# Product brief: 10 inch cryopump

**Who and why**
- Builders of sputtering, implanting and evaporating machines need clean, oil-free high vacuum.
- They want a cryopump that runs on the helium compressor they already have.

**Volume and cost**
- 300 a year.
- Making cost up to €6,000; all special tooling together up to €30,000.

**Performance**
- Nitrogen speed 2,000 L/s or more; base pressure 10⁻⁷ Pa.
- Steady argon flow of 1,000 Pa L/s, with the argon held at 20 K or colder.
- Must also hold hydrogen.

**Fits**
- Inlet to JIS B 2290 VG250: outside 350 mm, 16 mm thick, 12 holes of 15 mm on 320 mm, O-ring V275 in a groove of 275 to 291 mm.
- KF25 roughing port; KF16 ports for purge gas and a gauge.
- Helium at 22 bar, returned at 7 bar, 2 g/s at most, through 1/2 inch self-sealing couplings.
- 200 V, three phases, 60 Hz, switched by the compressor.
- An electrical reading of the coldest surface's temperature.

**Room and mass**
- Hangs under the chamber: 600 mm below the inlet face, 300 mm sideways from its axis.
- 900 mm below the inlet face is free during service.
- 35 kg at most as installed.

**Safety and duty**
- Helium walls: factor of 2 on yield at 22 bar. Warming up with the hoses off must not take the helium past 30 bar.
- Regenerated with warm nitrogen at up to 70 °C; the vessel must start to vent below 30 kPa gauge.
- 16,000 hours between overhauls, which must leave the vessel on the chamber.
- RoHS applies.

**Delivery**
- Arrives evacuated, with a hand valve and a KF16 connection for pumping it out again.
- Rolls on its own wheels, and fits a crate of 500 x 500 x 800 mm inside.

---

## What the gas and the room's heat ask

The 262 mm bore has an area of 539 cm². At 11.8 L/s per cm², 6,360 L/s of nitrogen reaches it, so 31% must get through to the cold panels.

The same bore lets in 418 W/m² x 0.054 m² = 22.5 W of room radiation. A surface at 20 K can't take that, so two stages are needed. One at about 80 K stops radiation and water; one below 20 K freezes nitrogen and argon.

Argon at 1,000 Pa L/s is 1 / (8.314 x 293) = 0.41 mmol/s. Cooling it from 80 K and freezing it takes about 9 kJ/mol, or 3.7 W on the second stage. This is the hardest load in the brief.

## Choices weighed

| Question | Taken | Alternative | Why it loses |
|---|---|---|---|
| Cold head | upright under the vessel, motor sideways | lying across the vessel | It is 463 mm from tail cap to second station, so it would reach over 400 mm sideways; 300 are allowed |
| Cylinder bores | 60 and 25 mm | 70 and 29 mm | 1.36 times the gas: an estimated 1.5 g/s becomes 2.04 |
| Stroke drive | Scotch yoke with a roller | 50 mm connecting rod | At 240 N its slant puts about 60 N sideways on guides that can stand only above the crank; the yoke puts 25 N on each of two, 120 mm apart |
| Helium valve | rotary, turned by the crank pin | two solenoid valves | 72 x 60 x 16,000 = 69 million openings each |
| Second regenerator | bismuth shot | lead shot | RoHS |
| Shield | spun | deep-drawn | We expect the die for a 250 mm cup to take most of the tooling budget |
| Drive housing | milled 6061 | steel, or a casting | Steel for housing, plate, can and cap adds about 7 kg and passes 35 kg; a casting needs tooling and may leak helium through its pores |

## Making cold with 25 mm of stroke

A Gifford-McMahon expander suits the compressor's two pressures. At 72 rpm and 15 bar of swing, the ideal cooling is 1.5 MPa x 58 cm³ x 1.2 /s = 105 W in the first stage and 22 W in the second. After losses we estimate 35 W at 80 K and 4 W at 20 K.

The displacers are phenolic laminate, which conducts little heat. They hold bronze screens and bismuth shot, and stop 1.5 mm short of each end of the cylinder. The 304 cylinder tubes end inside copper heat stations, so cold gas sweeps bare copper.

The 10 mm drive rod sees 15 bar across its end: 118 N. With seal friction we allow 150 N, which is 1.9 N m at the 12.5 mm throw. The valve face takes an estimated 0.4 to 0.8 N m. The motor gives 3 N m, so the margin is thin.

## A valve face that neither lifts nor binds

The PEEK stator presses on a hardened 440C rotor. Supply pressure bears on a 17 mm tail and cylinder pressure on the step out to 20 mm. The greatest thrust is 314 mm² x 1.5 MPa + 50 N of spring = 520 N, taken by a 6806 bearing. Inlet and exhaust are each open for about 145 degrees, with 35 degrees shut between them.

## Letting gas in and heat out

A copper dish and four sloping rings round it, 13 mm apart, form the baffle. Closing every line of sight would choke the flow, so we leave an open ring beside the shield. We estimate 2,400 L/s of nitrogen, at the price of about 1.2 W of room radiation falling straight on the second stage.

The copper shield is 1.5 mm thick and stands 4.5 mm from the vessel wall. It is bright nickel outside and black inside. Below the baffle are five copper panels with charcoal underneath, which holds hydrogen.

## Thawing safely

The relief poppet seals on 12 mm, so its 2.4 N spring lets go at 2.4 / 113 mm² = 21 kPa. The purge tube ends inside the shield. The gauge tube opens 8 mm above the floor, under unbroken shield, so melt water doesn't drip into it. A bought 26 bar valve is always open to the cylinder's warm end.

## Pieces, materials and processes at 300 a year

| Pieces | Material | Process | What it asks |
|---|---|---|---|
| Vessel flanges | 304 | turned | weld sockets, open grooves |
| Shell, floor | 304 | laser-cut; shell rolled and seam-welded | one thickness each |
| Cylinder tubes, heat stations | 304; OFHC copper | turned, furnace-brazed, tubes honed | 0.1 mm play in sockets |
| Shield, baffle rings, carrier, top plate | OFHC copper, nickel-plated | spun | round corners |
| Collared panels | same | laser-cut, pressed | one punch for all four |
| Displacers | phenolic laminate | turned | thick walls |
| Housing, motor plate | 6061-T6, painted | milled | round inside corners |
| Motor can, end cap, valve cover | 6061-T6, painted | turned | masked seal faces |
| Yoke, rods | 42CrMo4 | milled or turned, hardened, ground | pilots that keep the rods in line |
| Crank; crank pin | 303; 42CrMo4 | turned, ground | bearing seats |
| Lid, dolly plate | 5083 | laser-cut; lid then turned | flat plate |
| Lid valve body, nuts | brass C360 | turned from bar | the body's seat and stem thread in one chucking |
| Terminal box | 304 | laser-cut, folded | holes clear of bends |

We buy the 200 V, 60 W synchronous motor, bearings, PTFE seals, O-rings, regenerator fillings, temperature diode, couplings, KF clamps and castors.

## Order of assembly

1. Weld the vessel and braze the cylinder.
2. Fill and pin the displacers.
3. Build valve rotor, yoke and rods into the housing, then add the motor with its crank. Turn the rotor through the open valve bore until it takes the crank pin; then fit stator and cover.
4. Pin the displacers to the rod, slide the cylinder over them, and bolt the cold head into the neck from below.
5. Through the inlet, fit shield, sensor, panels and baffle.
6. Fit relief valve, terminal box, blanks, lid and dolly.

For an overhaul, four long screws free the housing, which comes down with the displacers. The cylinder stays behind and keeps the vacuum shut.

## Check against the brief

| Target | Verdict |
|---|---|
| 300 a year | not shown; the processes suit it, but machine and assembly hours have to be worked out |
| VG250 inlet, KF ports, helium couplings | met: 350 mm outside, 16 mm thick, 12 holes of 15 mm on 320 mm, groove 275 to 291 mm for V275; one KF25, two KF16; two 1/2 inch couplings |
| Nitrogen 2,000 L/s | to be tested; estimate 2,400 |
| Base pressure, hydrogen | to be tested |
| Argon 1,000 Pa L/s at 20 K | **missed with thick frost**: 3.7 W plus up to 2.4 W of radiation, direct and reflected, against 4 W. With bright panels the radiation is about 0.3 W and there is no margin |
| Helium flow 2 g/s | to be tested; estimate 1.5 |
| 200 V supply; temperature reading | met: three-phase 200 V motor, whose 72 rpm is 100 poles at 60 Hz; diode on the second station |
| 600 mm below, 300 mm sideways | met: 508 and 243 mm, hoses not counted |
| 900 mm for service | met: 508 + 287 = 795 mm |
| 35 kg | to be weighed; estimate 29 |
| Factor 2 at 22 bar | to be proof-tested. Worked: first tube 66 MPa against 205; soft copper sleeve 17 against about 50; tie bolts 204 against 640 |
| Helium below 30 bar | met by the 26 bar valve |
| Venting below 30 kPa | met: 21 kPa |
| Regeneration at 70 °C | to be tested on the charcoal's epoxy |
| 16,000 hours | to be tested |
| Overhaul with the vessel in place | met: four screws free the housing, the cylinder stays |
| RoHS | no lead in regenerator or solder; C360 brass relies on the exemption for copper alloys; bought parts to be certified |
| Evacuated delivery, hand valve, KF16 | valve and KF16 flange met, on the lid; that the vacuum lasts the journey is to be leak-tested |
| Own wheels | met: four 30 kg castors under about 35 kg with lid and dolly |
| Crate 500 x 500 x 800 mm | met: about 406 x 360 x 704 mm |
| €6,000 and €30,000 | not shown; parts, labour and tooling have to be costed before release. Spinning, milling from solid and bar work need little tooling |

The pump can't be released until its frosted panels stay at 20 K or colder under the full argon flow; that load is about 3.7 + 2.4 = 6.1 W, so the 25 mm bore and the regenerator have to grow. Their size is still to be worked out; it will cost helium, of which about 0.5 g/s is left, some of the first stage's cooling, whose ring of gas narrows, and some of the motor's thin margin. The model still has the 25 mm bore and the smaller regenerator.

The weak spots come from our own choices and stay open. Bismuth stores about two thirds of the heat that lead does, which costs the second stage its margin. The lead-free solder joints are untested under cold cycling, which they must pass first. The motor has 3 N m for a need of up to 2.7; its torque must be worked out anew with the larger second stage, and a stronger motor chosen if that need grows.

design.py (build123d, millimetres) builds the pieces and their assembly, and ends with product, the parts list, where each made piece names the folder of its shop programs. Part 1 of 3:

FILE: design.py
"""Ten inch in-line cryopump with a two-stage Gifford-McMahon cold head, lidded, on its shipping dolly."""
from math import atan, cos, degrees, radians, sin, tan

from build123d import *


PITCH = {3: 0.5, 4: 0.7, 5: 0.8, 6: 1, 8: 1.25, 10: 1.5, 12: 1.75}  # ISO 261 coarse
FINE = 1  # pitch of the fine threads
UNDERCUT = 1.6  # their reliefs, on the diameter
RUN = 0.04  # play of running fits
SLIP = 0.1  # play of spigots and of brazed and welded sockets
GAP = 0.4  # play where pipe and cut, rolled or spun edges are welded or soldered
TIGHT = 0.02  # interference of press fits
K5 = 0.008  # interference of bearing seats
EDGE_BREAK = 0.5  # on cut edges that a hand meets
CORD = 2  # O-rings round spigots
WAVE = 0.5  # spring washers, pressed flat
FOIL = 0.2  # indium in the cold joints

# Dolly
CASTOR_H, WHEEL_D, WHEEL_W, TRAIL = 60, 42, 20, 20
CASTOR_X, CASTOR_Y = 130, 137
BASE_W, BASE_T, BASE_CORNER, BASE_SLOT = 350, 5, 30, 130
BASE_TOP = CASTOR_H + BASE_T
LEG_AT, LEG_L, LEG_IN = 85, 350, 16
BOSS_D, BOSS_L = 18, 28

# Vessel; the inlet is JIS B 2290 VG250
INLET_Z, INLET_D, INLET_T, INLET_PCD, INLET_HOLE, INLET_HOLES = 610, 350, 16, 320, 15, 12
GROOVE_ID, GROOVE_OD, GROOVE_DEPTH = 275, 291, 4.5
INLET_RING = 272  # JIS B 2401 V275, which its stretch keeps in the groove
LID_T, LID_BOLTS, LID_HOLE, BOLT_START = 10, 6, 14, 15
LID_TOP = INLET_Z + LID_T
FLOOR_Z, FLOOR_T = 412, 10
FLOOR_TOP = FLOOR_Z + FLOOR_T
SHELL_D, SHELL_T, SHELL_Z, SHELL_IN = 266, 2, 419, 8
SHELL_ID, SHELL_L = SHELL_D - 2 * SHELL_T, INLET_Z - INLET_T + SHELL_IN - SHELL_Z
NECK_FLANGE_Z, NECK_FLANGE_D, NECK_FLANGE_T, NECK_PCD, NECK_BOLTS = 275, 146, 14, 128, 6
NECK_D, NECK_T, NECK_IN, NECK_CORD = 88.9, 2, 3, 3
NECK_Z = NECK_FLANGE_Z + NECK_FLANGE_T - NECK_IN

# Small flanges to ISO 2861: outside, recess, largest hub, ring's bore, O-ring's bore
KF16, KF25 = (30, 17.2, 20, 16, 18), (40, 26.2, 28, 24, 28)
KF_RIM, KF_RECESS, KF_WEB, KF_SLOPE, KF_IN = 3, 2.5, 3.9, tan(radians(15)), 4
ROUGH_X, ROUGH_Z, ROUGH_FACE, ROUGH_HUB, ROUGH_HUB_L = 80, 362, 151, 25, 14
ROUGH_D, ROUGH_T, ROUGH_R = 20, 1.5, 30
ROUGH_PATH = [(0, 0, 0), (0, 0, ROUGH_Z - FLOOR_TOP), (ROUGH_FACE - ROUGH_HUB_L + KF_IN - ROUGH_X, 0, ROUGH_Z - FLOOR_TOP)]

# KF16 ports behind the neck, for purge gas, which blows into the shield, and for a gauge
PORT_TUBE_D, PORT_TUBE_T, PORT_TUBE_L, PORT_HUB, PORT_HUB_L = 12, 1.5, 75, 16, 10
STANDPIPE_Z = FLOOR_TOP + 8  # gauge and sensor open above the melt water, roofed by the shield
PURGE_TOP, GAUGE_TOP = (32, 85, 450), (-32, 85, STANDPIPE_Z)
PORT_FACES = [(x, y, z - PORT_TUBE_L + KF_IN - PORT_HUB_L) for x, y, z in (PURGE_TOP, GAUGE_TOP)]

# Relief valve, measured from the back of its disc
VENT_X, VENT_Y, VENT_D, VENT_T, VENT_R, VENT_IN = -56, -50, 14, 1.5, 22, 3
FILTER_D, FILTER_IN = 11.3, 8
RELIEF_Y, RELIEF_Z, RELIEF_DISC, RELIEF_DISC_T = -92, 336, 42, 5
RELIEF_D, RELIEF_L, RELIEF_THREAD, RELIEF_BORE, RELIEF_SEAT, RELIEF_ROOF = 24, 38, 20, 9, 13, 32
RELIEF_VENT, RELIEF_VENT_AT, RELIEF_LIFT = 5, 21, 3
POPPET_D, POPPET_BACK, POPPET_STEM, SHROUD_L = 16.8, 5, 5, 4
DOVETAIL_D, DOVETAIL_MOUTH, DOVETAIL_FLOOR, DOVETAIL_DEPTH = 12, 1.7, 3, 1.6  # between poppet and shroud; it traps the O-ring
RELIEF_SPRING = (9, 0.6, RELIEF_ROOF - RELIEF_SEAT - POPPET_BACK)  # outside, wire, fitted length
VENT_PATH = [(0, 0, 0), (0, 0, RELIEF_Z - FLOOR_TOP), (0, RELIEF_Y - VENT_IN - VENT_Y, RELIEF_Z - FLOOR_TOP)]

# Terminal box, measured from the middle of its lower left edge
BOX_X, BOX_Z, BOX_W, BOX_L, BOX_H, BOX_T, BOX_TAB = -125, 303, 45, 70, 63, 1.2, 15
BOX_SCREW_X, BOX_SCREW_Z, BOX_TOP_SCREW = 35, (11, 33), (9, 10)
SOCKET_AT, SOCKET_HOLE, HOOD_HOLE, BOX_PILOT = (20, -20), 12.2, 17.5, 2.3
TRAY_L, TRAY_H, SIDE_TAB_Z, SIDE_TAB_L = BOX_L - 4 * BOX_T, BOX_H - 3 * BOX_T, 23, 34
PORT_X, PORT_D, PORT_FLANGE, PORT_FLANGE_T, PORT_SCREW_Y = -95, 14, 34, 6, 12.5
PORT_Z, FEEDTHROUGH = BOX_Z + BOX_H, 10

# Cylinder
CYL_FLANGE_T, HUB_D, HUB_H, NOTCH_W, NOTCH_Y = 10, 104, 7, 42, 60
CYL_Z = NECK_FLANGE_Z - CYL_FLANGE_T
BORE_1, BORE_2, CYL_WALL, TUBE_IN = 60, 25, 1, 8
ROOF_1, ROOF_2, STATION_T, HONE_RELIEF = 424, 553, 12, 0.2
STATION_1_D, SLEEVE_1_D, SLEEVE_1_L, STATION_1_PCD, SHIELD_SCREWS = 82, 68, 52, 73, 6
STATION_2_D, SLEEVE_2_D, SLEEVE_2_L, STATION_2_PCD, PANEL_SCREWS = 48, 32, 40, 39, 4
SENSOR_VENT, SENSOR_VENT_AT = 1.5, 9
TUBE_1_Z, TUBE_2_Z = NECK_FLANGE_Z + HUB_H - TUBE_IN, ROOF_1 + STATION_T - TUBE_IN
# the tubes end in the sleeves' mouths, so that the cold gas washes bare copper over the whole stroke
TUBE_1_L, TUBE_2_L = ROOF_1 - SLEEVE_1_L + TUBE_IN - TUBE_1_Z, ROOF_2 - SLEEVE_2_L + TUBE_IN - TUBE_2_Z

# Cold surfaces
SHIELD_ID, SHIELD_T, SHIELD_H, SHIELD_R, SHIELD_HOLE, LEAD_X = 250, 1.5, 166, 12, 52, -68
SHIELD_DRAINS = ((LEAD_X, 0), 5), (PURGE_TOP[:2], 18)  # round the leads and the purge tube
SHIELD_Z = ROOF_1 + STATION_T + FOIL + SHIELD_T
BAFFLE_Z, SPOKE_W, SPOKE_T, SPOKE_L, BAFFLE_PCD = 600, 12, 3, 236, 222
BRACKET_W, BRACKET_T, BRACKET_FOOT, BRACKET_LEG, BRACKET_AT = 12, 3, 19, 24, (SHIELD_ID - GAP) / 2
LOUVRE_PITCH, LOUVRE_T, LOUVRE_LIP, LOUVRE_DEPTH, LOUVRE_STEP = 13, 0.8, 4, 14, 2  # with the gap round them, they pass about 2,400 L/s of nitrogen
CARRIER_ID, CARRIER_T, CARRIER_H = 56, 1.5, 76
CARRIER_Z = ROOF_2 + STATION_T + FOIL
PANELS, PANEL_PITCH, PANEL_T, PANEL_KNEE, PANEL_RUN, PANEL_SLOPE = 4, 18, 0.5, 46, 30, 45
PANEL_HOLE, PANEL_COLLAR = CARRIER_ID + 2 * CARRIER_T + GAP, 6
TOP_PLATE_Z = CARRIER_Z + CARRIER_T + FOIL
SPIN_R, LIP_R, CHARCOAL_T = 4, 2, 2

# Displacers at mid-stroke
STROKE, END_GAP, SPIGOT_H = 25, 1.5, 6
THROW = STROKE / 2
CAP_Z = CYL_Z + SPIGOT_H + END_GAP + THROW
CAP_D, CAP_T, CAP_THREAD, CAP_PORT, CAP_PORT_PCD, ROD_IN = 59, 12, 46, 5, 30, 11
SEAL_W, SEAL_1_ID, SEAL_2_ID, THREAD_L, RETAINER_T, PLENUM_L = 4, 54, 20, 9, 2, 4
DISP_1_Z, DISP_1_TOP = CAP_Z + CAP_T + SEAL_W, ROOF_1 - END_GAP - THROW
LINK_L, LINK_IN, TANG_D, TANG_L, LINK_BORE = 32, 12, 16, 15, 8
DISP_2_Z, DISP_2_TOP = DISP_1_TOP + LINK_L + SEAL_W, ROOF_2 - END_GAP - THROW
DISP_1_L, DISP_2_L, DISP_PLAY, LINK_THREAD = DISP_1_TOP - DISP_1_Z, DISP_2_TOP - DISP_2_Z, 0.3, 18
MATRIX_1_L, MATRIX_2_L, COLD_PORT, COLD_GAP = 77, 67, 3, 1.2
FELT_T, FELT_FITTED = 2, 1.5  # pads that seal the bismuth shot in and keep it packed
BED_1, BED_2 = THREAD_L + 2 * RETAINER_T + MATRIX_1_L, LINK_IN + 2 * (RETAINER_T + FELT_FITTED) + MATRIX_2_L
MATRIX_1_D, MATRIX_2_D = CAP_THREAD - FINE - SLIP, LINK_THREAD - FINE - SLIP
PLENUM_1_D, PLENUM_2_D = 38, 12
PORES = 6
PIN_D, PIN_L, ROD_PIN_AT, TANG_PIN_AT, PIN_SCREW_IN = 4, 40, 5, 8, 11

# Drive housing, measured from where crank axis and rod axis cross
AXIS_Z, BLOCK_W, BLOCK_RIGHT, BLOCK_STEP, BLOCK_LEFT, LEFT_W = 178, 104, 50, 3, -28, 94
HEAD_TOP, HEAD_CORNER, LEDGE_Z, STEP_R, LEDGE_R = CYL_Z - AXIS_Z, 27, 36, 4.5, 6.5
BLOCK_BREAK = 0.3  # the mill breaks the outside edges by this; they are drawn sharp
CASE_W, CASE_H, CASE_R, CASE_FLOOR, CASE_MOUTH = 58, 72, 14, -6.5, 9
HEAD_SCREWS, HEAD_SEAT = [(x, y) for x in (-18, 29) for y in (-38, 38)], 7
PLUG_AT, PLUG_SEAT, PLUG_SINK, PLUG_THREAD_L, PLUG_HOLE_L = (16, 27), 20, 1.5, 17, 36
ROD_D, BUSH_D, BUSH_L, ROD_SEAL_D = 10, 12, 12, 16
ROD_PILOT, ROD_PILOT_L, ROD_NECK, ROD_NECK_L, ROD_STUD, ROD_PITCH = 7, 2.5, 4.3, 1.1, 8, 0.5
KEEPER_D, KEEPER_T, KEEPER_PCD, KEEPER_SCREWS, KEEPER_SINK = 34, 5, 25, 3, 3.2
SAFETY_Y, SAFETY_Z, SAFETY_BORE = 24, 74, 3  # way to the helium relief valve
YOKE_W, YOKE_H, YOKE_T, YOKE_R, SLOT_L, ROLLER_D = 54, 45, 10, 15, 45, 19
GUIDE_Y = 25.5  # strips behind the yoke keep it from swivelling into the crank
DRIVE_ROD_L, TAIL_ROD_L, TAIL_SLOT = CAP_Z + ROD_IN - AXIS_Z - YOKE_H / 2, 37, 1.5
TAIL_SPIGOT, TAIL_FLANGE, TAIL_T, TAIL_D, TAIL_L, TAIL_BORE, TAIL_PCD = 22, 44, 5, 20, 24, 14, 35
TAIL_IN, TAIL_SEAT, BREATHER_D, BREATHER_Y = 2.5, 4, 2.5, 8.5
CRANK_X, CRANK_D, CRANK_WEB, CRANK_SHOULDER, CRANK_L, CRANK_BEARINGS = 6, 40, 18, 22.5, 54, (25, 49)
JOURNAL_D, JOURNAL_GROOVE, JOURNAL_GROOVE_W, SNOUT_D, SNOUT_BORE = 20, 19, 1.3, 44, 32  # for bearings 6804
CRANK_PIN_D, CRANK_PIN_IN, PIN_GROOVE, PIN_GROOVE_W, ROLLER_W, DRIVER_D, DRIVER_X = 8, 12, 7.6, 0.9, 6, 4, -12

# Rotary valve
COVER_X, COVER_D, COVER_T, COVER_PCD = -40, 64, 5, 50
COVER_SPIGOT, COVER_L, COVER_NOSE, COVER_NOSE_L, COVER_FLOOR = 34, 10, 30, 1, 1.5
COVER_NECK, COVER_NECK_AT, COVER_NECK_W, COVER_PORT, COVER_PORT_AT = 26, 2, 5, 3.5, 4
BEARING_X, BEARING_ID, BEARING_OD, BEARING_W, CLIP_GROOVE, CLIP_W = -16.5, 30, 42, 7, 1.2, 1.6
VALVE_X, ROTOR_D, ROTOR_L, ROTOR_ROOM = -18.5, 34, 11, 37
# the supply bears on the stator's tail only and the cylinder on its step, so the face is pressed little harder than its ports lift it
VALVE_D, STATOR_L, BALANCE_D, BALANCE_L, FACE_RELIEF = 20, 16, 17, 5.5, 1
VALVE_THROAT, VALVE_ROOM, VALVE_LEAD = -22.5, 21, 30
VALVE_MOUTH = VALVE_THROAT - (VALVE_ROOM - VALVE_D) / 2 / tan(radians(VALVE_LEAD))
STATOR_X = VALVE_X - STATOR_L
STATOR_FLOAT = STATOR_X + BALANCE_L - COVER_X - COVER_L
VALVE_CORD, STATOR_GLAND, STATOR_GROOVES = 1.5, 1.3, ((VALVE_D, 13.5), (BALANCE_D, 2))  # bore, middle
COVER_SEAT_X = COVER_X + COVER_L - COVER_NOSE_L + 0.8 * VALVE_CORD
STATOR_PIN, STATOR_PIN_L, STATOR_PIN_X, STATOR_PIN_FROM, PIN_SLOT_X, PIN_SLOT_R = 3, 10, -26, 3.5, -23.5, 13
PORT, PORT_R, PORT_ARC, PORT_LEAD, INLET_DEPTH, DRIVER_DEPTH = 4, 5.5, 60, 45, 3, 5
RISER_X, FEED_X, FEED_D, FEED_LEAN, GALLERY_D = -25.5, -35, 5, 12, 6
VALVE_SPRING, SPRING_SEAT, SPRING_ROOM = (10, 1.3, 10), 3, 10.5
SPRING_X = STATOR_X + SPRING_SEAT - VALVE_SPRING[2]

# Motor can and helium lines
PLATE_T, PLATE_CORNER, CAN_D, CAN_ID, CAN_L, CAN_SPIGOT = 10, 3, 102, 92, 71, 3
END_D, END_T, END_ROOM, END_WALL, TIE_PCD = 128, 19, 84, 12, 114
CAN_X = BLOCK_RIGHT + PLATE_T
END_X = CAN_X + CAN_L
END_FACE = END_X + END_T
MOTOR_X, MOTOR_D, MOTOR_L, MOTOR_PCD = CAN_X + CAN_SPIGOT, 85, 55, 60
SHAFT_D, SHAFT_L, KEY_W, KEY_L, KEY_AT, KEY_SEAT, KEYWAY = 10, 25, 3, 16, 15, 1.8, 1.4  # DIN 6885
SNOUT_CLIPS = CRANK_BEARINGS[0] + BEARING_W, CRANK_BEARINGS[1] - CLIP_W
DRAIN_PCD, POWER_AT, POWER_THREAD, EARTH_AT, LUG_T = 81, (20, -12), 20, (-18, 12), 0.8
PLATE_HOLES = (TIE_PCD, 45, 6.6), (MOTOR_PCD, 45, 5.5), (DRAIN_PCD, 0, 6)  # circle, first angle, diameter
RETURN_AT, SUPPLY_Z = (12, 32), 70
SUPPLY_Y = SUPPLY_Z * tan(radians(FEED_LEAN))
G14, G14_PITCH = 13.16, 1.337  # ISO 228 G1/4
G18, G18_PITCH, G18_CORE, G18_L = 9.73, 0.907, 8.8, 10  # ISO 228 G1/8
LINE_D, LINE_T, LINE_R, LINE_FROM, LINE_IN, COUPLING_X = 12, 2, 24, 4, 8, 180
SUPPLY_KNEE, SUPPLY_OUT_Y, SUPPLY_ANGLE = 85.5, -63, 60
SUPPLY_FLANGE, SUPPLY_FLANGE_T, SUPPLY_PCD, SUPPLY_IN = (20, 33.5, 4), 6, 25, 4  # leaves the neck bolt above it free
SUPPLY_PATH = [(BLOCK_RIGHT - SUPPLY_IN, SUPPLY_Y, 0), (SUPPLY_KNEE, SUPPLY_Y, 0),
               (SUPPLY_KNEE + (SUPPLY_Y - SUPPLY_OUT_Y) / tan(radians(SUPPLY_ANGLE)), SUPPLY_OUT_Y, 0),
               (COUPLING_X + LINE_IN, SUPPLY_OUT_Y, 0)]
RETURN_L = COUPLING_X + LINE_IN - END_FACE - LINE_FROM

# Lid valve, measured from the top of the lid
BODY_W, BODY_CORNERS, BODY_FOOT, BODY_SQUARE, BODY_COLLAR, BODY_H = 25, 32, 6, 34, 39, 51
FOOT_THREAD, BONNET_THREAD, STEM_THREAD, UNION_THREAD = 16, 18, 8, 16
SEAT_D, SEAT_Z, OUTLET_Z, STEM_D, STEM_THREAD_Z, STEM_TOP, STEM_LIFT = 4, 14, 21, 6, 28, 84, 3
PACKING_D, PACKING_Z, PACKING_L, GLAND_L, PACKING_NUT_Z, PACKING_NUT_H, NUT_AF = 12, 44, 5, 5, 42, 16, 22
PACKING_NUT_DEPTH = PACKING_Z + PACKING_L + GLAND_L - PACKING_NUT_Z
KNOB_Z, KNOB_D, KNOB_HUB, KNOB_HUB_H, KNOB_RIM, KNOB_H, KNOB_SCREW_AT = 59, 46, 24, 16, 5, 25, 6
STEM_FLAT, STEM_FLAT_L = 0.5, 6
NIPPLE_D, NIPPLE_IN, NIPPLE_COLLAR, NIPPLE_L, FERRULE_CONE, FERRULE_L = 10, 6, 4, 18, 1.5, 6
UNION_X, UNION_HEX, UNION_L, UNION_TAIL = 21, 18, 30, 14
FERRULE_X = BODY_W / 2 + NIPPLE_L - FERRULE_CONE
UNION_DEPTH = FERRULE_X + FERRULE_L - UNION_X
PUMP_D, PUMP_T, PUMP_R, PUMP_FROM, PUMP_X, PUMP_FACE, PUMP_HUB, PUMP_HUB_L = 6, 1, 24, 24, 84, 60, 12, 10
PUMP_PATH = [(PUMP_FROM, 0, OUTLET_Z), (PUMP_X, 0, OUTLET_Z), (PUMP_X, 0, PUMP_FACE - PUMP_HUB_L + KF_IN)]

PAINT = "#8f9082 paint"
UP = (Align.CENTER, Align.CENTER, Align.MIN)


# Features, along z of the current locations

def boss(d, low, high, mode=Mode.ADD):
    with Locations((0, 0, low)):
        Cylinder(d / 2, high - low, align=UP, mode=mode)


def bore(d, low, high):
    boss(d, low, high, Mode.SUBTRACT)


def hexagon(flats, low, high, mode=Mode.ADD):
    with BuildPart(mode=Mode.PRIVATE) as bar:
        with BuildSketch(Plane.XY.offset(low)):
            RegularPolygon(flats / 2, 6, major_radius=False)
        extrude(amount=high - low)
        if mode == Mode.ADD:  # corners turned off at 30 degrees
            with BuildSketch(Plane.XZ):
                near, far = 0.48 * flats, 0.6 * flats
                drop = (far - near) * tan(radians(30))
                Polygon((0, low), (near, low), (far, low + drop), (far, high - drop), (near, high), (0, high), align=None)
            revolve(axis=Axis.Z, mode=Mode.INTERSECT)
    add(bar.part, mode=mode)


def tapped(d, depth, pitch=None):
    """Blind tapped hole, down from z = 0."""
    pitch = pitch or PITCH[d]
    bore(d, -depth, 0)
    bore(d - pitch, -depth - 2 * pitch, 0)


def gland(d, z, cord=CORD):
    """Counterbore in the face at z for an O-ring round a spigot: a quarter of squeeze."""
    bore(d + 2.7 * cord, z - 0.75 * cord, z + 0.75 * cord)


def lead_in(d, throat, mouth, angle=20):
    """Cone that leads a seal into a bore."""
    length = abs(mouth - throat)
    with Locations(Plane((0, 0, throat), z_dir=(0, 0, mouth - throat))):
        Cone(d / 2, d / 2 + length * tan(radians(angle)), length, align=UP, mode=Mode.SUBTRACT)


def cross_holes(d, z):
    with Locations(*[Location((0, 0, z), turn) for turn in ((90, 0, 0), (0, 90, 0))]):
        Hole(d / 2)


def rim(body, d, z):
    return [e for e in body.edges().filter_by(GeomType.CIRCLE)
            if abs(e.radius - d / 2) < 0.01 and (e.arc_center - Vector(0, 0, z)).length < 0.01]


def ease(body, size, *rims):
    """Chamfers the rims (diameter, z)."""
    chamfer([e for d, z in rims for e in rim(body, d, z)], size)


def make_ring(outside, inside, length):
    with BuildPart() as ring:
        boss(outside, 0, length)
        bore(inside, 0, length)
    return ring.part


def make_bent_tube(path, d, wall, radius):
    with BuildPart() as tube:
        with BuildLine() as line:
            FilletPolyline(*path, radius=radius)
        with BuildSketch(Plane(path[0], z_dir=Vector(path[1]) - Vector(path[0]))):
            Circle(d / 2)
            Circle(d / 2 - wall, mode=Mode.SUBTRACT)
        sweep(path=line.wire())
    return tube.part


def make_dish(hole, knee, depth, slope, t, radius=SPIN_R):
    """Spun sheet that opens toward +z; the inside of its flat lies on z = 0."""
    a = radians(slope)
    lip, back = knee + depth / tan(a), knee + t * tan(a / 2)
    with BuildPart() as dish:
        with BuildSketch(Plane.XZ) as section:
            Polygon((hole / 2, -t), (back, -t), (lip + t * sin(a), depth - t * cos(a)), (lip, depth), (knee, 0), (hole / 2, 0), align=None)
            fillet(section.vertices().sort_by_distance((knee, 0, 0))[0], radius)
            fillet(section.vertices().sort_by_distance((back, -t, 0))[0], radius + t)
        revolve(axis=Axis.Z)
    return dish.part


# Dolly

def make_base():
    with BuildPart() as base:
        with BuildSketch() as plan:
            Rectangle(BASE_W, BASE_W)
            chamfer(plan.vertices(), BASE_CORNER)
            SlotCenterPoint((BASE_W / 2, 0), (0, 0), BASE_SLOT, mode=Mode.SUBTRACT)
            with GridLocations(2 * LEG_AT, 2 * LEG_AT, 2, 2):
                Circle(11 / 2, mode=Mode.SUBTRACT)
            with GridLocations(2 * CASTOR_X, 2 * CASTOR_Y, 2, 2):
                Circle(9 / 2, mode=Mode.SUBTRACT)
        extrude(amount=BASE_T)
        chamfer([e for face in base.faces().filter_by(Axis.Z) for e in face.outer_wire().edges()], EDGE_BREAK)
    return base.part


# Vessel

def make_inlet_flange():
    with BuildPart() as flange:
        boss(INLET_D, -INLET_T, 0)
        with Locations((0, 0, -GROOVE_DEPTH)):
            add(make_ring(GROOVE_OD, GROOVE_ID, GROOVE_DEPTH), mode=Mode.SUBTRACT)
        bore(SHELL_ID, -INLET_T, 0)
        bore(SHELL_D + GAP, -INLET_T, SHELL_IN - INLET_T)
        ease(flange, EDGE_BREAK, (INLET_D, 0), (INLET_D, -INLET_T), (SHELL_ID, 0), (SHELL_D + GAP, -INLET_T))
        with PolarLocations(INLET_PCD / 2, INLET_HOLES, BOLT_START):
            Hole(INLET_HOLE / 2)
        chamfer(flange.edges(Select.LAST).filter_by(GeomType.CIRCLE), EDGE_BREAK)
    return flange.part


def make_shell():
    with BuildPart() as shell:
        add(make_ring(SHELL_D, SHELL_ID, SHELL_L))
        ease(shell, EDGE_BREAK, (SHELL_D, 0))
    return shell.part


def make_floor():
    with BuildPart() as floor:
        boss(SHELL_ID - GAP, 0, FLOOR_T)
        ease(floor, EDGE_BREAK, (SHELL_ID - GAP, 0))
        for at, d in ((0, 0), NECK_D), ((ROUGH_X, 0), ROUGH_D), ((VENT_X, VENT_Y), VENT_D), ((PORT_X, 0), PORT_D):
            with Locations(at):
                Hole((d + GAP) / 2)
        with Locations(PURGE_TOP[:2], GAUGE_TOP[:2]):
            Hole((PORT_TUBE_D + GAP) / 2)
    return floor.part


def make_neck():
    return make_ring(NECK_D, NECK_D - 2 * NECK_T, FLOOR_TOP - NECK_Z)


def make_neck_flange():
    with BuildPart() as flange:
        boss(NECK_FLANGE_D, 0, NECK_FLANGE_T)
        bore(NECK_D - 2 * NECK_T, 0, NECK_FLANGE_T)
        bore(NECK_D + GAP, NECK_FLANGE_T - NECK_IN, NECK_FLANGE_T)
        bore(HUB_D, 0, HUB_H + 0.5)
        gland(HUB_D, 0, NECK_CORD)
        ease(flange, 0.5, (NECK_FLANGE_D, 0), (NECK_FLANGE_D, NECK_FLANGE_T))
        with PolarLocations(NECK_PCD / 2, NECK_BOLTS):
            Hole(6 / 2)
    return flange.part


def make_leg_boss():
    with BuildPart() as leg:
        boss(BOSS_D, -BOSS_L, 0)
        ease(leg, 1, (BOSS_D, 0))
        tapped(10, LEG_IN + 3)
    return leg.part


def make_kf_flange(size, hub, length, tube=0, wall=0):
    """ISO 2861 flange whose face, on z = 0, looks to -z; a blank if it has no tube."""
    outside, recess = size[:2]
    with BuildPart() as flange:
        with BuildSketch(Plane.XZ):
            Polygon((0, 0), (outside / 2, 0), (outside / 2, KF_RIM), (hub / 2, KF_RIM + KF_SLOPE * (outside - hub) / 2),
                    (hub / 2, length), (0, length), align=None)
        revolve(axis=Axis.Z)
        bore(recess, 0, KF_RECESS)
        if tube:
            bore(tube - 2 * wall, 0, length)
            bore(tube + SLIP, length - KF_IN, length)
    return flange.part


def make_roughing_elbow():
    return make_bent_tube(ROUGH_PATH, ROUGH_D, ROUGH_T, ROUGH_R)


def make_roughing_flange():
    return make_kf_flange(KF25, ROUGH_HUB, ROUGH_HUB_L, ROUGH_D, ROUGH_T)


def make_port_tube():
    return make_ring(PORT_TUBE_D, PORT_TUBE_D - 2 * PORT_TUBE_T, PORT_TUBE_L)


def make_port_flange():
    return make_kf_flange(KF16, PORT_HUB, PORT_HUB_L, PORT_TUBE_D, PORT_TUBE_T)


def make_vent_pipe():
    with BuildPart() as pipe:
        add(make_bent_tube(VENT_PATH, VENT_D, VENT_T, VENT_R))
        bore(FILTER_D, -FILTER_IN, 0)
    return pipe.part


def make_relief_body():
    with BuildPart() as body:
        boss(RELIEF_DISC, 0, RELIEF_DISC_T)
        boss(RELIEF_THREAD - UNDERCUT, 0, RELIEF_SEAT)
        boss(RELIEF_THREAD, RELIEF_DISC_T + 2, RELIEF_SEAT)
        bore(RELIEF_BORE, 0, RELIEF_SEAT)
        bore(VENT_D + SLIP, 0, VENT_IN)
        ease(body, 0.7, (RELIEF_DISC, 0), (RELIEF_DISC, RELIEF_DISC_T), (RELIEF_THREAD, RELIEF_SEAT))
    return body.part


def make_relief_cap():
    with BuildPart() as cap:
        boss(RELIEF_D, RELIEF_DISC_T, RELIEF_L)
        ease(cap, 0.7, (RELIEF_D, RELIEF_L))
        bore(RELIEF_THREAD - FINE, RELIEF_DISC_T, RELIEF_ROOF)
        bore(RELIEF_THREAD, RELIEF_DISC_T, RELIEF_SEAT + 2)
        bore(POPPET_STEM, RELIEF_ROOF, RELIEF_L)
        ease(cap, 1, (POPPET_STEM, RELIEF_L))
        with Locations(Location((0, 0, RELIEF_VENT_AT), (90, 0, 0))):
            Hole(RELIEF_VENT / 2)
    return cap.part


def make_poppet():
    with BuildPart() as poppet:
        Cone((DOVETAIL_D - DOVETAIL_MOUTH) / 2, (DOVETAIL_D - DOVETAIL_FLOOR) / 2, DOVETAIL_DEPTH, align=UP)
        boss(DOVETAIL_D + DOVETAIL_FLOOR + 2 * TIGHT, DOVETAIL_DEPTH, SHROUD_L)
        fillet(rim(poppet, DOVETAIL_D - DOVETAIL_FLOOR, DOVETAIL_DEPTH), 0.2)
        boss(POPPET_D, SHROUD_L, POPPET_BACK)
        boss(7, POPPET_BACK, RELIEF_ROOF - RELIEF_SEAT - RELIEF_LIFT)
        boss(POPPET_STEM - 0.15, POPPET_BACK, RELIEF_L - RELIEF_SEAT)
        ease(poppet, 0.5, (POPPET_STEM - 0.15, RELIEF_L - RELIEF_SEAT))
    return poppet.part


def make_poppet_shroud():
    with BuildPart() as shroud:
        boss(POPPET_D, 0, SHROUD_L)
        Cone((DOVETAIL_D + DOVETAIL_MOUTH) / 2, (DOVETAIL_D + DOVETAIL_FLOOR) / 2, DOVETAIL_DEPTH, align=UP, mode=Mode.SUBTRACT)
        bore(DOVETAIL_D + DOVETAIL_FLOOR, DOVETAIL_DEPTH, SHROUD_L)
        ease(shroud, 0.2, (DOVETAIL_D + DOVETAIL_FLOOR, SHROUD_L))
    return shroud.part


def make_spring(outside, wire, length):
    return make_ring(outside, outside - 2 * wire, length)


def make_sensor_port():
    with BuildPart() as port:
        boss(PORT_FLANGE, -PORT_FLANGE_T, 0)
        boss(PORT_D, PORT_Z - STANDPIPE_Z, 0)
        Hole((FEEDTHROUGH - FINE) / 2)
        bore(FEEDTHROUGH, -10, 0)
        gland(FEEDTHROUGH, 0)
        with PolarLocations(PORT_SCREW_Y, 2, 90):
            Hole(4 / 2)
    return port.part


def make_channel(width, height, length):
    """Sheet bent to a U that stands on z = 0, its legs at +-x."""
    with BuildPart() as channel:
        with BuildSketch(Plane.XZ):
            with Locations((0, height)):
                RectangleRounded(width, 2 * height, 2 * BOX_T)
                RectangleRounded(width - 2 * BOX_T, 2 * (height - BOX_T), BOX_T, mode=Mode.SUBTRACT)
                Rectangle(width, height, align=(Align.CENTER, Align.MIN), mode=Mode.SUBTRACT)
        extrude(amount=length / 2, both=True)
    return channel.part


def make_tab(length):
    """Bend and flange of a wall whose outside is x = 0; the flange's outside is z = 0."""
    with BuildPart() as tab:
        with Locations(Location((BOX_TAB, 0, 0), (180, 0, 0))):
            add(make_channel(2 * BOX_TAB, 3 * BOX_T, length))
        split(bisect_by=Plane.YZ.offset(BOX_TAB), keep=Keep.BOTTOM)
    return tab.part


BOX_SCREWS = [Pos(*BOX_TOP_SCREW, BOX_H)] + [Location((BOX_SCREW_X, s * BOX_L / 2, z), (-90 * s, 0, 0)) for s in (-1, 1) for z in BOX_SCREW_Z]


def make_box_hood():
    with BuildPart() as hood:
        with Locations(Location((BOX_W / 2, 0, BOX_H), (180, 0, 90))):
            add(make_channel(BOX_L, BOX_H, BOX_W))
        with Locations(*BOX_SCREWS):
            bore(3.4, -BOX_T, 0)
        with Locations((PORT_X - BOX_X, 0, BOX_H)):
            Hole(HOOD_HOLE / 2)
            with PolarLocations(PORT_SCREW_Y, 2, 90):
                Hole(4.5 / 2)
    return hood.part


def make_box_tray():
    with BuildPart() as tray:
        with Locations((BOX_W / 2, 0, 0)):
            add(make_channel(BOX_W, TRAY_H, TRAY_L))
        with Locations((0, 0, BOX_H - BOX_T)):
            add(make_tab(TRAY_L))
        for s in (-1, 1):
            with Locations(Plane((BOX_W, s * (BOX_L / 2 - BOX_T), SIDE_TAB_Z), (-1, 0, 0), (0, s, 0))):
                Box(4 * BOX_T, SIDE_TAB_L + 2 * BOX_T, 6 * BOX_T, mode=Mode.SUBTRACT)  # leaves the bend reliefs
                add(make_tab(SIDE_TAB_L))
        with Locations(*BOX_SCREWS):
            bore(BOX_PILOT, -2 * BOX_T, 0)
        with Locations(SOCKET_AT):
            bore(SOCKET_HOLE, 0, BOX_T)
    return tray.part


# Cylinder

def make_cylinder_flange():
    top = CYL_FLANGE_T + HUB_H
    with BuildPart() as flange:
        boss(NECK_FLANGE_D, 0, CYL_FLANGE_T)
        boss(HUB_D - SLIP, 0, top)
        bore(BORE_1, 0, top)
        bore(BORE_1 + 2 * CYL_WALL + SLIP, top - TUBE_IN, top)
        gland(BORE_1, 0)
        ease(flange, 0.5, (NECK_FLANGE_D, 0), (NECK_FLANGE_D, CYL_FLANGE_T), (HUB_D - SLIP, top))
        lead_in(BORE_1, 2 * CORD, 0.75 * CORD, 15)
        with BuildSketch():
            with PolarLocations(NOTCH_Y + NOTCH_W / 2, 2, 90):
                RectangleRounded(NOTCH_W, NOTCH_W, LEDGE_R)
        extrude(amount=CYL_FLANGE_T, mode=Mode.SUBTRACT)
        with PolarLocations(NECK_PCD / 2, NECK_BOLTS):
            Hole(6.6 / 2)
        with Locations(*[Location((x, y, 0), (180, 0, 0)) for x, y in HEAD_SCREWS]):
            tapped(6, 10)
    return flange.part


def make_first_tube():
    return make_ring(BORE_1 + 2 * CYL_WALL, BORE_1, TUBE_1_L)


def make_second_tube():
    return make_ring(BORE_2 + 2 * CYL_WALL, BORE_2, TUBE_2_L)


def make_first_station():
    with BuildPart() as station:
        boss(STATION_1_D, 0, STATION_T)
        boss(SLEEVE_1_D, -SLEEVE_1_L, 0)
        bore(BORE_1 + HONE_RELIEF, -SLEEVE_1_L, 0)
        bore(BORE_1 + 2 * CYL_WALL + SLIP, -SLEEVE_1_L, TUBE_IN - SLEEVE_1_L)
        bore(BORE_2, 0, STATION_T)
        bore(BORE_2 + 2 * CYL_WALL + SLIP, STATION_T - TUBE_IN, STATION_T)
        lead_in(BORE_2, STATION_T - TUBE_IN - 0.5, 0)
        with PolarLocations(STATION_1_PCD / 2, SHIELD_SCREWS):
            Hole(4 / 2)
    return station.part


def make_second_station():
    with BuildPart() as station:
        boss(STATION_2_D, 0, STATION_T)
        boss(SLEEVE_2_D, -SLEEVE_2_L, 0)
        bore(BORE_2 + HONE_RELIEF, -SLEEVE_2_L, 0)
        bore(BORE_2 + 2 * CYL_WALL + SLIP, -SLEEVE_2_L, TUBE_IN - SLEEVE_2_L)
        with PolarLocations(STATION_2_PCD / 2, PANEL_SCREWS, 45):
            Hole(4 / 2)
        with Locations((-STATION_2_PCD / 2, 0)):  # for the sensor, vented
            Hole(3 / 2)
            with Locations(Location((0, 0, SENSOR_VENT_AT), (0, -90, 0))):
                bore(SENSOR_VENT, 0, STATION_2_D)
    return station.part


# Cold surfaces

def make_shield():
    with BuildPart() as shield:
        add(make_dish(SHIELD_HOLE, SHIELD_ID / 2, SHIELD_H, 90, SHIELD_T, SHIELD_R))
        with PolarLocations(STATION_1_PCD / 2, SHIELD_SCREWS):
            Hole(4.5 / 2)
        for at, d in SHIELD_DRAINS:
            with Locations(at):
                Hole(d / 2)
    return shield.part


def make_bracket():
    with BuildPart() as bracket:
        with BuildSketch(Plane.XZ) as section:
            Polygon((0, 0), (-BRACKET_FOOT, 0), (-BRACKET_FOOT, -BRACKET_T), (-BRACKET_T, -BRACKET_T),
                    (-BRACKET_T, -BRACKET_LEG), (0, -BRACKET_LEG), align=None)
            fillet(section.vertices().sort_by_distance((-BRACKET_T, -BRACKET_T, 0))[0], BRACKET_T)
            fillet(section.vertices().sort_by_distance((0, 0, 0))[0], 2 * BRACKET_T)
        extrude(amount=BRACKET_W / 2, both=True)
        with Locations((BAFFLE_PCD / 2 - BRACKET_AT, 0)):
            Hole(3 / 2)
    return bracket.part


def make_baffle_cross():
    with BuildPart() as cross:
        with BuildSketch() as plan:
            SlotOverall(SPOKE_L, SPOKE_W)
            SlotOverall(SPOKE_L, SPOKE_W, rotation=90)
            fillet(plan.vertices().sort_by_distance((0, 0, 0))[:4], SPOKE_T)
        extrude(amount=SPOKE_T)
        with PolarLocations(BAFFLE_PCD / 2, 4):
            Hole(3.4 / 2)
    return cross.part


def louvre(n):
    """Sizes of ring n as a dish: each hides the gap inside the next, and the last covers the rims of the cold panels."""
    knee, depth = n * LOUVRE_PITCH, LOUVRE_DEPTH + (n - 1) * LOUVRE_STEP
    return 2 * (knee - LOUVRE_LIP) * (n > 1), knee, depth, degrees(atan(depth / LOUVRE_PITCH)), LOUVRE_T, LIP_R


def make_louvre(n):
    return make_dish(*louvre(n))


PANEL = (PANEL_KNEE, PANEL_RUN * tan(radians(PANEL_SLOPE)), PANEL_SLOPE, PANEL_T)
CARRIER = (CARRIER_ID / 2, CARRIER_H, 90, CARRIER_T)


def make_clamped_dish(sizes):
    with BuildPart() as dish:
        add(make_dish(0, *sizes))
        with PolarLocations(STATION_2_PCD / 2, PANEL_SCREWS, 45):
            Hole(4.5 / 2)
    return dish.part


def make_panel_carrier():
    return make_clamped_dish(CARRIER)


def make_top_plate():
    return make_clamped_dish(PANEL)


def make_cold_panel():
    outside = PANEL_HOLE + 2 * PANEL_T
    with BuildPart() as panel:
        add(make_dish(PANEL_HOLE, *PANEL))
        with Locations((0, 0, -PANEL_COLLAR)):  # laps the carrier
            add(make_ring(outside, PANEL_HOLE, PANEL_COLLAR))
        fillet(rim(panel, outside, -PANEL_T), LIP_R - PANEL_T)
        fillet(rim(panel, PANEL_HOLE, 0), LIP_R)
        Cylinder(PANEL_KNEE + PANEL_RUN, 4 * PANEL_RUN, mode=Mode.INTERSECT)  # the rim as the die trims it
    return panel.part


# Displacers

def make_displacer_cap():
    shoulder = CAP_T + SEAL_W
    top = shoulder + THREAD_L
    with BuildPart() as cap:
        boss(CAP_D, 0, CAP_T)
        boss(SEAL_1_ID, 0, shoulder)
        boss(CAP_THREAD - UNDERCUT, 0, top)
        boss(CAP_THREAD, shoulder + 2, top)
        bore(PLENUM_1_D, top - 2, top)
        bore(ROD_D + SLIP, 0, ROD_IN)
        ease(cap, 0.7, (CAP_THREAD, top), (CAP_D, 0))
        with PolarLocations(CAP_PORT_PCD / 2, 4, 45):
            Hole(CAP_PORT / 2)
        with Locations(Location((0, 0, ROD_IN - ROD_PIN_AT), (90, 0, 0))):
            Hole((PIN_D + SLIP) / 2)
            with Locations((0, 0, CAP_D / 2), Location((0, 0, -CAP_D / 2), (180, 0, 0))):  # two set screws shut the pin in
                tapped(5, PIN_SCREW_IN)
    return cap.part


def make_displacer(cylinder, length, thread, bed, plenum):
    with BuildPart() as body:
        boss(cylinder - DISP_PLAY, 0, bed)
        boss(cylinder - COLD_GAP, bed, length)  # the cold gas washes the heat station through this gap
        bore(thread - FINE, 0, bed)
        bore(thread, 0, THREAD_L + 2)
        bore(plenum, bed, bed + PLENUM_L)
        ease(body, 0.7, (cylinder - COLD_GAP, length))
        cross_holes(COLD_PORT, bed + PLENUM_L / 2)
    return body.part


def make_first_displacer():
    with BuildPart() as body:
        add(make_displacer(BORE_1, DISP_1_L, CAP_THREAD, BED_1, PLENUM_1_D))
        Hole(TANG_D / 2)
        with Locations(Location((0, 0, DISP_1_L - TANG_PIN_AT), (90, 0, 0))):
            Hole((PIN_D + SLIP) / 2)
    return body.part


def make_second_displacer():
    return make_displacer(BORE_2, DISP_2_L, LINK_THREAD, BED_2, PLENUM_2_D)


def make_link():
    shoulder = LINK_L + SEAL_W
    top = shoulder + THREAD_L
    with BuildPart() as link:
        boss(TANG_D - SLIP, -TANG_L, 0)
        boss(BORE_2 - 1, 0, LINK_L)
        boss(SEAL_2_ID, 0, shoulder)
        boss(LINK_THREAD - UNDERCUT, 0, top)
        boss(LINK_THREAD, shoulder + 2, top)
        ease(link, UNDERCUT / 2, (LINK_THREAD, top), (TANG_D - SLIP, -TANG_L))
        boss(LINK_THREAD - UNDERCUT, top, shoulder + LINK_IN)  # holds the retainer beyond the thread
        Hole(LINK_BORE / 2)
        with Locations(Location((0, 0, -TANG_PIN_AT), (90, 0, 0))):
            Hole((PIN_D - TIGHT) / 2)
    return link.part


# Drive

def make_housing():
    half = BLOCK_W / 2
    with BuildPart() as housing:
        with BuildSketch(Plane.XZ) as front:  # crankcase and the flange above it
            Polygon((BLOCK_STEP, -half), (BLOCK_RIGHT, -half), (BLOCK_RIGHT, HEAD_TOP), (-BLOCK_RIGHT, HEAD_TOP),
                    (-BLOCK_RIGHT, half), (BLOCK_STEP, half), align=None)
            fillet(front.vertices().sort_by_distance((BLOCK_STEP, half, 0))[0], STEP_R)
        extrude(amount=half, both=True)
        with BuildSketch(Plane.YZ.offset(BLOCK_LEFT)):  # valve block
            Rectangle(LEFT_W, BLOCK_W)
        extrude(amount=BLOCK_STEP - BLOCK_LEFT)
        with BuildSketch(Plane.YZ.offset(COVER_X)) as side:  # valve boss under its ledge
            Circle(COVER_D / 2)
            Rectangle(COVER_D, LEDGE_Z, align=(Align.CENTER, Align.MIN))
            with Locations((0, LEDGE_Z)):
                Rectangle(LEFT_W, half - LEDGE_Z, align=(Align.CENTER, Align.MIN))
            fillet(side.vertices().sort_by_distance((0, LEDGE_Z, 0))[:2], LEDGE_R)
        extrude(amount=BLOCK_LEFT - COVER_X)
        with BuildSketch(Plane.XY.offset(half)):  # the flange's corners
            with GridLocations(2 * BLOCK_RIGHT, BLOCK_W, 2, 2):
                RegularPolygon(HEAD_CORNER, 4)
        extrude(amount=HEAD_TOP - half, mode=Mode.SUBTRACT)

        boss(BORE_1 - SLIP, HEAD_TOP, HEAD_TOP + SPIGOT_H)  # along the rod
        Hole(BUSH_D / 2)
        with Locations((0, 0, HEAD_TOP + SPIGOT_H - KEEPER_T)):
            bore(KEEPER_D, 0, KEEPER_T)
            bore(ROD_SEAL_D, -SEAL_W, 0)
            with PolarLocations(KEEPER_PCD / 2, KEEPER_SCREWS):
                tapped(3, 8)
        bore(TAIL_SPIGOT, -half, TAIL_SEAT - half)
        gland(TAIL_SPIGOT, -half)
        with Locations((0, BREATHER_Y)):
            bore(BREATHER_D, -half, 0)
        with Locations(*HEAD_SCREWS):
            Hole(6.6 / 2)
            bore(11, -half, HEAD_SEAT - half)
        with Locations(Location((0, 0, -half), (180, 0, 0))), PolarLocations(TAIL_PCD / 2, 4, 45):
            tapped(4, 9)

        with BuildSketch(Plane.YZ.offset(CASE_FLOOR)):  # along the crank
            RectangleRounded(CASE_W, CASE_H, CASE_R)
        extrude(amount=BLOCK_RIGHT - CASE_FLOOR, mode=Mode.SUBTRACT)
        with Locations(Plane.YZ):
            bore(CAN_ID, BLOCK_RIGHT - CASE_MOUTH, BLOCK_RIGHT)
            gland(CAN_ID, BLOCK_RIGHT)
            bore(BEARING_OD, BEARING_X, CASE_FLOOR)
            bore(BEARING_OD + CLIP_GROOVE, BEARING_X + BEARING_W, BEARING_X + BEARING_W + CLIP_W)
            bore(ROTOR_ROOM, VALVE_X - 0.5, CASE_FLOOR)
            bore(VALVE_D, COVER_X, CASE_FLOOR)
            lead_in(VALVE_D, VALVE_THROAT, VALVE_MOUTH, VALVE_LEAD)
            bore(VALVE_ROOM, COVER_X, VALVE_MOUTH)  # the O-rings pass feed and riser without touching them
            bore(COVER_SPIGOT, COVER_X, COVER_SEAT_X)
            gland(COVER_SPIGOT, COVER_X)
        with BuildSketch(Plane.YZ.offset(PIN_SLOT_X)):  # takes the stator's pin: it goes in one way only
            SlotCenterPoint((0, -PIN_SLOT_R / 2), (0, -PIN_SLOT_R), STATOR_PIN + SLIP)
        extrude(amount=COVER_SEAT_X - PIN_SLOT_X, mode=Mode.SUBTRACT)
        with Locations(Plane.YZ.offset(BLOCK_RIGHT)), PolarLocations(TIE_PCD / 2, 4, 45):
            tapped(6, 12)
        with Locations(Plane.ZY.offset(-COVER_X)), PolarLocations(COVER_PCD / 2, 4, 45):
            tapped(5, 11)

        with Locations(Plane.YZ), Locations((SUPPLY_Y, SUPPLY_Z)):  # helium: gallery, feed to the valve, riser to the cylinder
            bore(GALLERY_D, FEED_X - 3, BLOCK_RIGHT)
            bore(LINE_D + SLIP, BLOCK_RIGHT - SUPPLY_IN - 1, BLOCK_RIGHT)
            gland(LINE_D, BLOCK_RIGHT)
            with Locations((0, 0, BLOCK_RIGHT)), PolarLocations(SUPPLY_PCD / 2, 2, 90):
                tapped(4, 10)
        with Locations(Location((FEED_X, 0, 0), (-FEED_LEAN, 0, 0))):
            bore(FEED_D, 0, BLOCK_W)
        with Locations((RISER_X, 0)):
            bore(PORT, 0, BLOCK_W)
        with Locations(Plane.XZ.offset(half)), Locations(PLUG_AT):  # purge port
            bore(PLUG_SEAT, -PLUG_SINK, 0)
            bore(12, -PLUG_THREAD_L, 0)
            bore(10.5, -PLUG_HOLE_L, 0)
        with Locations((0, SAFETY_Y)):  # the relief valve is open to the cylinder wherever the rotor stops
            bore(SAFETY_BORE, SAFETY_Z - 2, BLOCK_W)
        with Locations(Location((0, half, SAFETY_Z), (-90, 0, 0))):
            bore(G18, -G18_L, 0)
            bore(G18_CORE, -G18_L - 2, 0)
            bore(SAFETY_BORE, SAFETY_Y - 2 - half, 0)
    return housing.part


def make_keeper():
    """Screwed down over the rod seal."""
    with BuildPart() as keeper:
        add(make_ring(KEEPER_D - SLIP, ROD_D + 0.5, KEEPER_T))
        ease(keeper, 0.5, (KEEPER_D - SLIP, 0))
        with Locations((0, 0, KEEPER_T)), PolarLocations(KEEPER_PCD / 2, KEEPER_SCREWS):
            CounterBoreHole(3.4 / 2, 6 / 2, KEEPER_SINK)
    return keeper.part


def make_valve_cover():
    with BuildPart() as cover:
        boss(COVER_D, -COVER_T, 0)
        boss(COVER_SPIGOT - RUN, 0, COVER_L - COVER_NOSE_L)
        boss(COVER_NOSE, 0, COVER_L)
        ease(cover, 0.5, (COVER_D, -COVER_T))
        ease(cover, 0.2, (COVER_SPIGOT - RUN, COVER_L - COVER_NOSE_L))
        bore(BALANCE_D, COVER_FLOOR, COVER_L)
        lead_in(BALANCE_D, COVER_L - 1, COVER_L)
        bore(SPRING_ROOM, SPRING_X - COVER_X, COVER_L)
        with Locations((0, 0, COVER_NECK_AT)):  # leads the supply in, whichever way round the cover is fitted
            add(make_ring(COVER_SPIGOT, COVER_NECK, COVER_NECK_W), mode=Mode.SUBTRACT)
        cross_holes(COVER_PORT, COVER_PORT_AT)
        with PolarLocations(COVER_PCD / 2, 4, 45):
            Hole(5.5 / 2)
    return cover.part


def make_valve_stator():
    with BuildPart() as stator:
        boss(BALANCE_D - SLIP, 0, BALANCE_L)
        boss(VALVE_D - SLIP, BALANCE_L, STATOR_L)
        ease(stator, FACE_RELIEF, (VALVE_D - SLIP, STATOR_L))
        for d, z in STATOR_GROOVES:
            with Locations((0, 0, z - 1)):
                add(make_ring(d, d - 2 * STATOR_GLAND, 2), mode=Mode.SUBTRACT)
        Hole(PORT / 2)  # supply
        bore(SPRING_ROOM, 0, SPRING_SEAT)
        with Locations((0, PORT_R, RISER_X - STATOR_X)):  # to the cylinder
            bore(PORT, -PORT / 2, STATOR_L)
            with Locations(Location((0, 0, -PORT / 2), (180, 0, 0))):
                Cone(PORT / 2, 0, 0.3 * PORT, align=UP, mode=Mode.SUBTRACT)
            with Locations(Rot(-90, 0, 0)):
                bore(PORT, 0, VALVE_D)
        with Locations(Location((0, 0, STATOR_PIN_X - STATOR_X), (90, 0, 0))):
            bore(STATOR_PIN - 2 * TIGHT, STATOR_PIN_FROM, VALVE_D)
    return stator.part


def make_valve_rotor():
    inlet = 90 + PORT_LEAD  # the valve leads the displacers
    with BuildPart() as rotor:
        boss(ROTOR_D, 0, BEARING_X - VALVE_X)
        boss(BEARING_ID + K5, 0, ROTOR_L)
        ease(rotor, 0.5, (BEARING_ID + K5, ROTOR_L))
        with BuildSketch():  # inlet pocket
            SlotArc(Edge.make_circle(PORT_R, start_angle=inlet - PORT_ARC / 2, end_angle=inlet + PORT_ARC / 2), PORT)
            with PolarLocations(PORT_R / 2, 1, inlet):
                SlotCenterToCenter(PORT_R, PORT)
        extrude(amount=INLET_DEPTH, mode=Mode.SUBTRACT)
        with BuildSketch():  # exhaust window
            SlotArc(Edge.make_circle(PORT_R, start_angle=inlet + 180 - PORT_ARC / 2, end_angle=inlet + 180 + PORT_ARC / 2), PORT)
        extrude(amount=ROTOR_L, mode=Mode.SUBTRACT)
        with BuildSketch(Plane.XY.offset(ROTOR_L)):  # takes the tip of the crank pin
            SlotCenterPoint((-BEARING_ID / 2, 0), (0.3 - THROW, 0), DRIVER_D + SLIP)
        extrude(amount=-DRIVER_DEPTH, mode=Mode.SUBTRACT)
    return rotor.part

def make_yoke():
    with BuildPart() as yoke:
        with BuildSketch():
            RectangleRounded(YOKE_W, YOKE_H, YOKE_R)
            SlotOverall(SLOT_L, ROLLER_D + SLIP, mode=Mode.SUBTRACT)
        extrude(amount=YOKE_T / 2, both=True)
        with Locations(Plane.XZ.offset(YOKE_H / 2), Plane.ZX.offset(YOKE_H / 2)):
            bore(ROD_PILOT, -ROD_PILOT_L - 0.5, 0)  # the pilots keep the two rods in line
            tapped(5, ROD_STUD + 1, ROD_PITCH)
    return yoke.part


def make_rod(length, lead):
    with BuildPart() as rod:
        boss(ROD_D - RUN, 0, length)
        boss(ROD_PILOT - RUN / 2, -ROD_PILOT_L, 0)
        boss(ROD_NECK, -ROD_STUD, 0)
        boss(5, -ROD_STUD, -ROD_PILOT_L - ROD_NECK_L)
        ease(rod, 0.3, (5, -ROD_STUD), (ROD_PILOT - RUN / 2, -ROD_PILOT_L))
        ease(rod, lead, (ROD_D - RUN, length))
    return rod.part


def make_drive_rod():
    with BuildPart() as rod:
        add(make_rod(DRIVE_ROD_L, 0.6))
        with Locations(Location((0, 0, DRIVE_ROD_L - ROD_PIN_AT), (90, 0, 0))):
            Hole((PIN_D + RUN / 2) / 2)  # the pin slides out by hand
    return rod.part


def make_tail_rod():
    with BuildPart() as rod:
        add(make_rod(TAIL_ROD_L, TAIL_SLOT + 0.2))
        with Locations((0, 0, TAIL_ROD_L)):  # the screwdriver slot stays within the chamfer, off the bush's lining
            Box(ROD_D, TAIL_SLOT, 2 * TAIL_SLOT, mode=Mode.SUBTRACT)
    return rod.part


def make_tail_cap():
    with BuildPart() as cap:
        boss(TAIL_FLANGE, -TAIL_T, 0)
        boss(TAIL_D, -TAIL_L, 0)
        boss(TAIL_SPIGOT - SLIP, 0, TAIL_IN)
        bore(TAIL_BORE, 3 - TAIL_L, TAIL_IN)
        ease(cap, 1, (TAIL_D, -TAIL_L))
        with PolarLocations(TAIL_PCD / 2, 4, 45):
            Hole(4.5 / 2)
    return cap.part


def make_crank():
    with BuildPart() as crank:
        boss(CRANK_D, 0, CRANK_WEB)
        boss(CRANK_SHOULDER, 0, CRANK_BEARINGS[0] - CRANK_X)
        boss(JOURNAL_D + K5, 0, CRANK_L)
        ease(crank, 0.5, (CRANK_D, 0), (JOURNAL_D + K5, CRANK_L))
        with Locations((0, 0, CRANK_BEARINGS[1] + BEARING_W - CRANK_X)):
            add(make_ring(CRANK_D, JOURNAL_GROOVE, JOURNAL_GROOVE_W), mode=Mode.SUBTRACT)
        Hole(SHAFT_D / 2)
        Box(SHAFT_D / 2 + KEYWAY, KEY_W, CRANK_L, align=(Align.MIN, Align.CENTER, Align.MIN), mode=Mode.SUBTRACT)
        with Locations((-THROW, 0)):
            bore(CRANK_PIN_D, 0, CRANK_PIN_IN + 0.5)
            bore(CRANK_PIN_D - 0.2, 0, CRANK_PIN_IN + 1.1)
    return crank.part


def make_crank_pin():
    with BuildPart() as pin:
        boss(CRANK_PIN_D + TIGHT, 0, CRANK_PIN_IN)
        boss(11, ROLLER_W / 2 - CRANK_X, 0)
        boss(CRANK_PIN_D + K5, -YOKE_T / 2 - CRANK_X, 0)
        boss(DRIVER_D, DRIVER_X - CRANK_X, 0)
        with Locations((0, 0, -ROLLER_W / 2 - PIN_GROOVE_W - CRANK_X)):
            add(make_ring(ROLLER_D, PIN_GROOVE, PIN_GROOVE_W), mode=Mode.SUBTRACT)
        ease(pin, 0.5, (CRANK_PIN_D + TIGHT, CRANK_PIN_IN), (CRANK_PIN_D + K5, -YOKE_T / 2 - CRANK_X), (DRIVER_D, DRIVER_X - CRANK_X))
    return pin.part
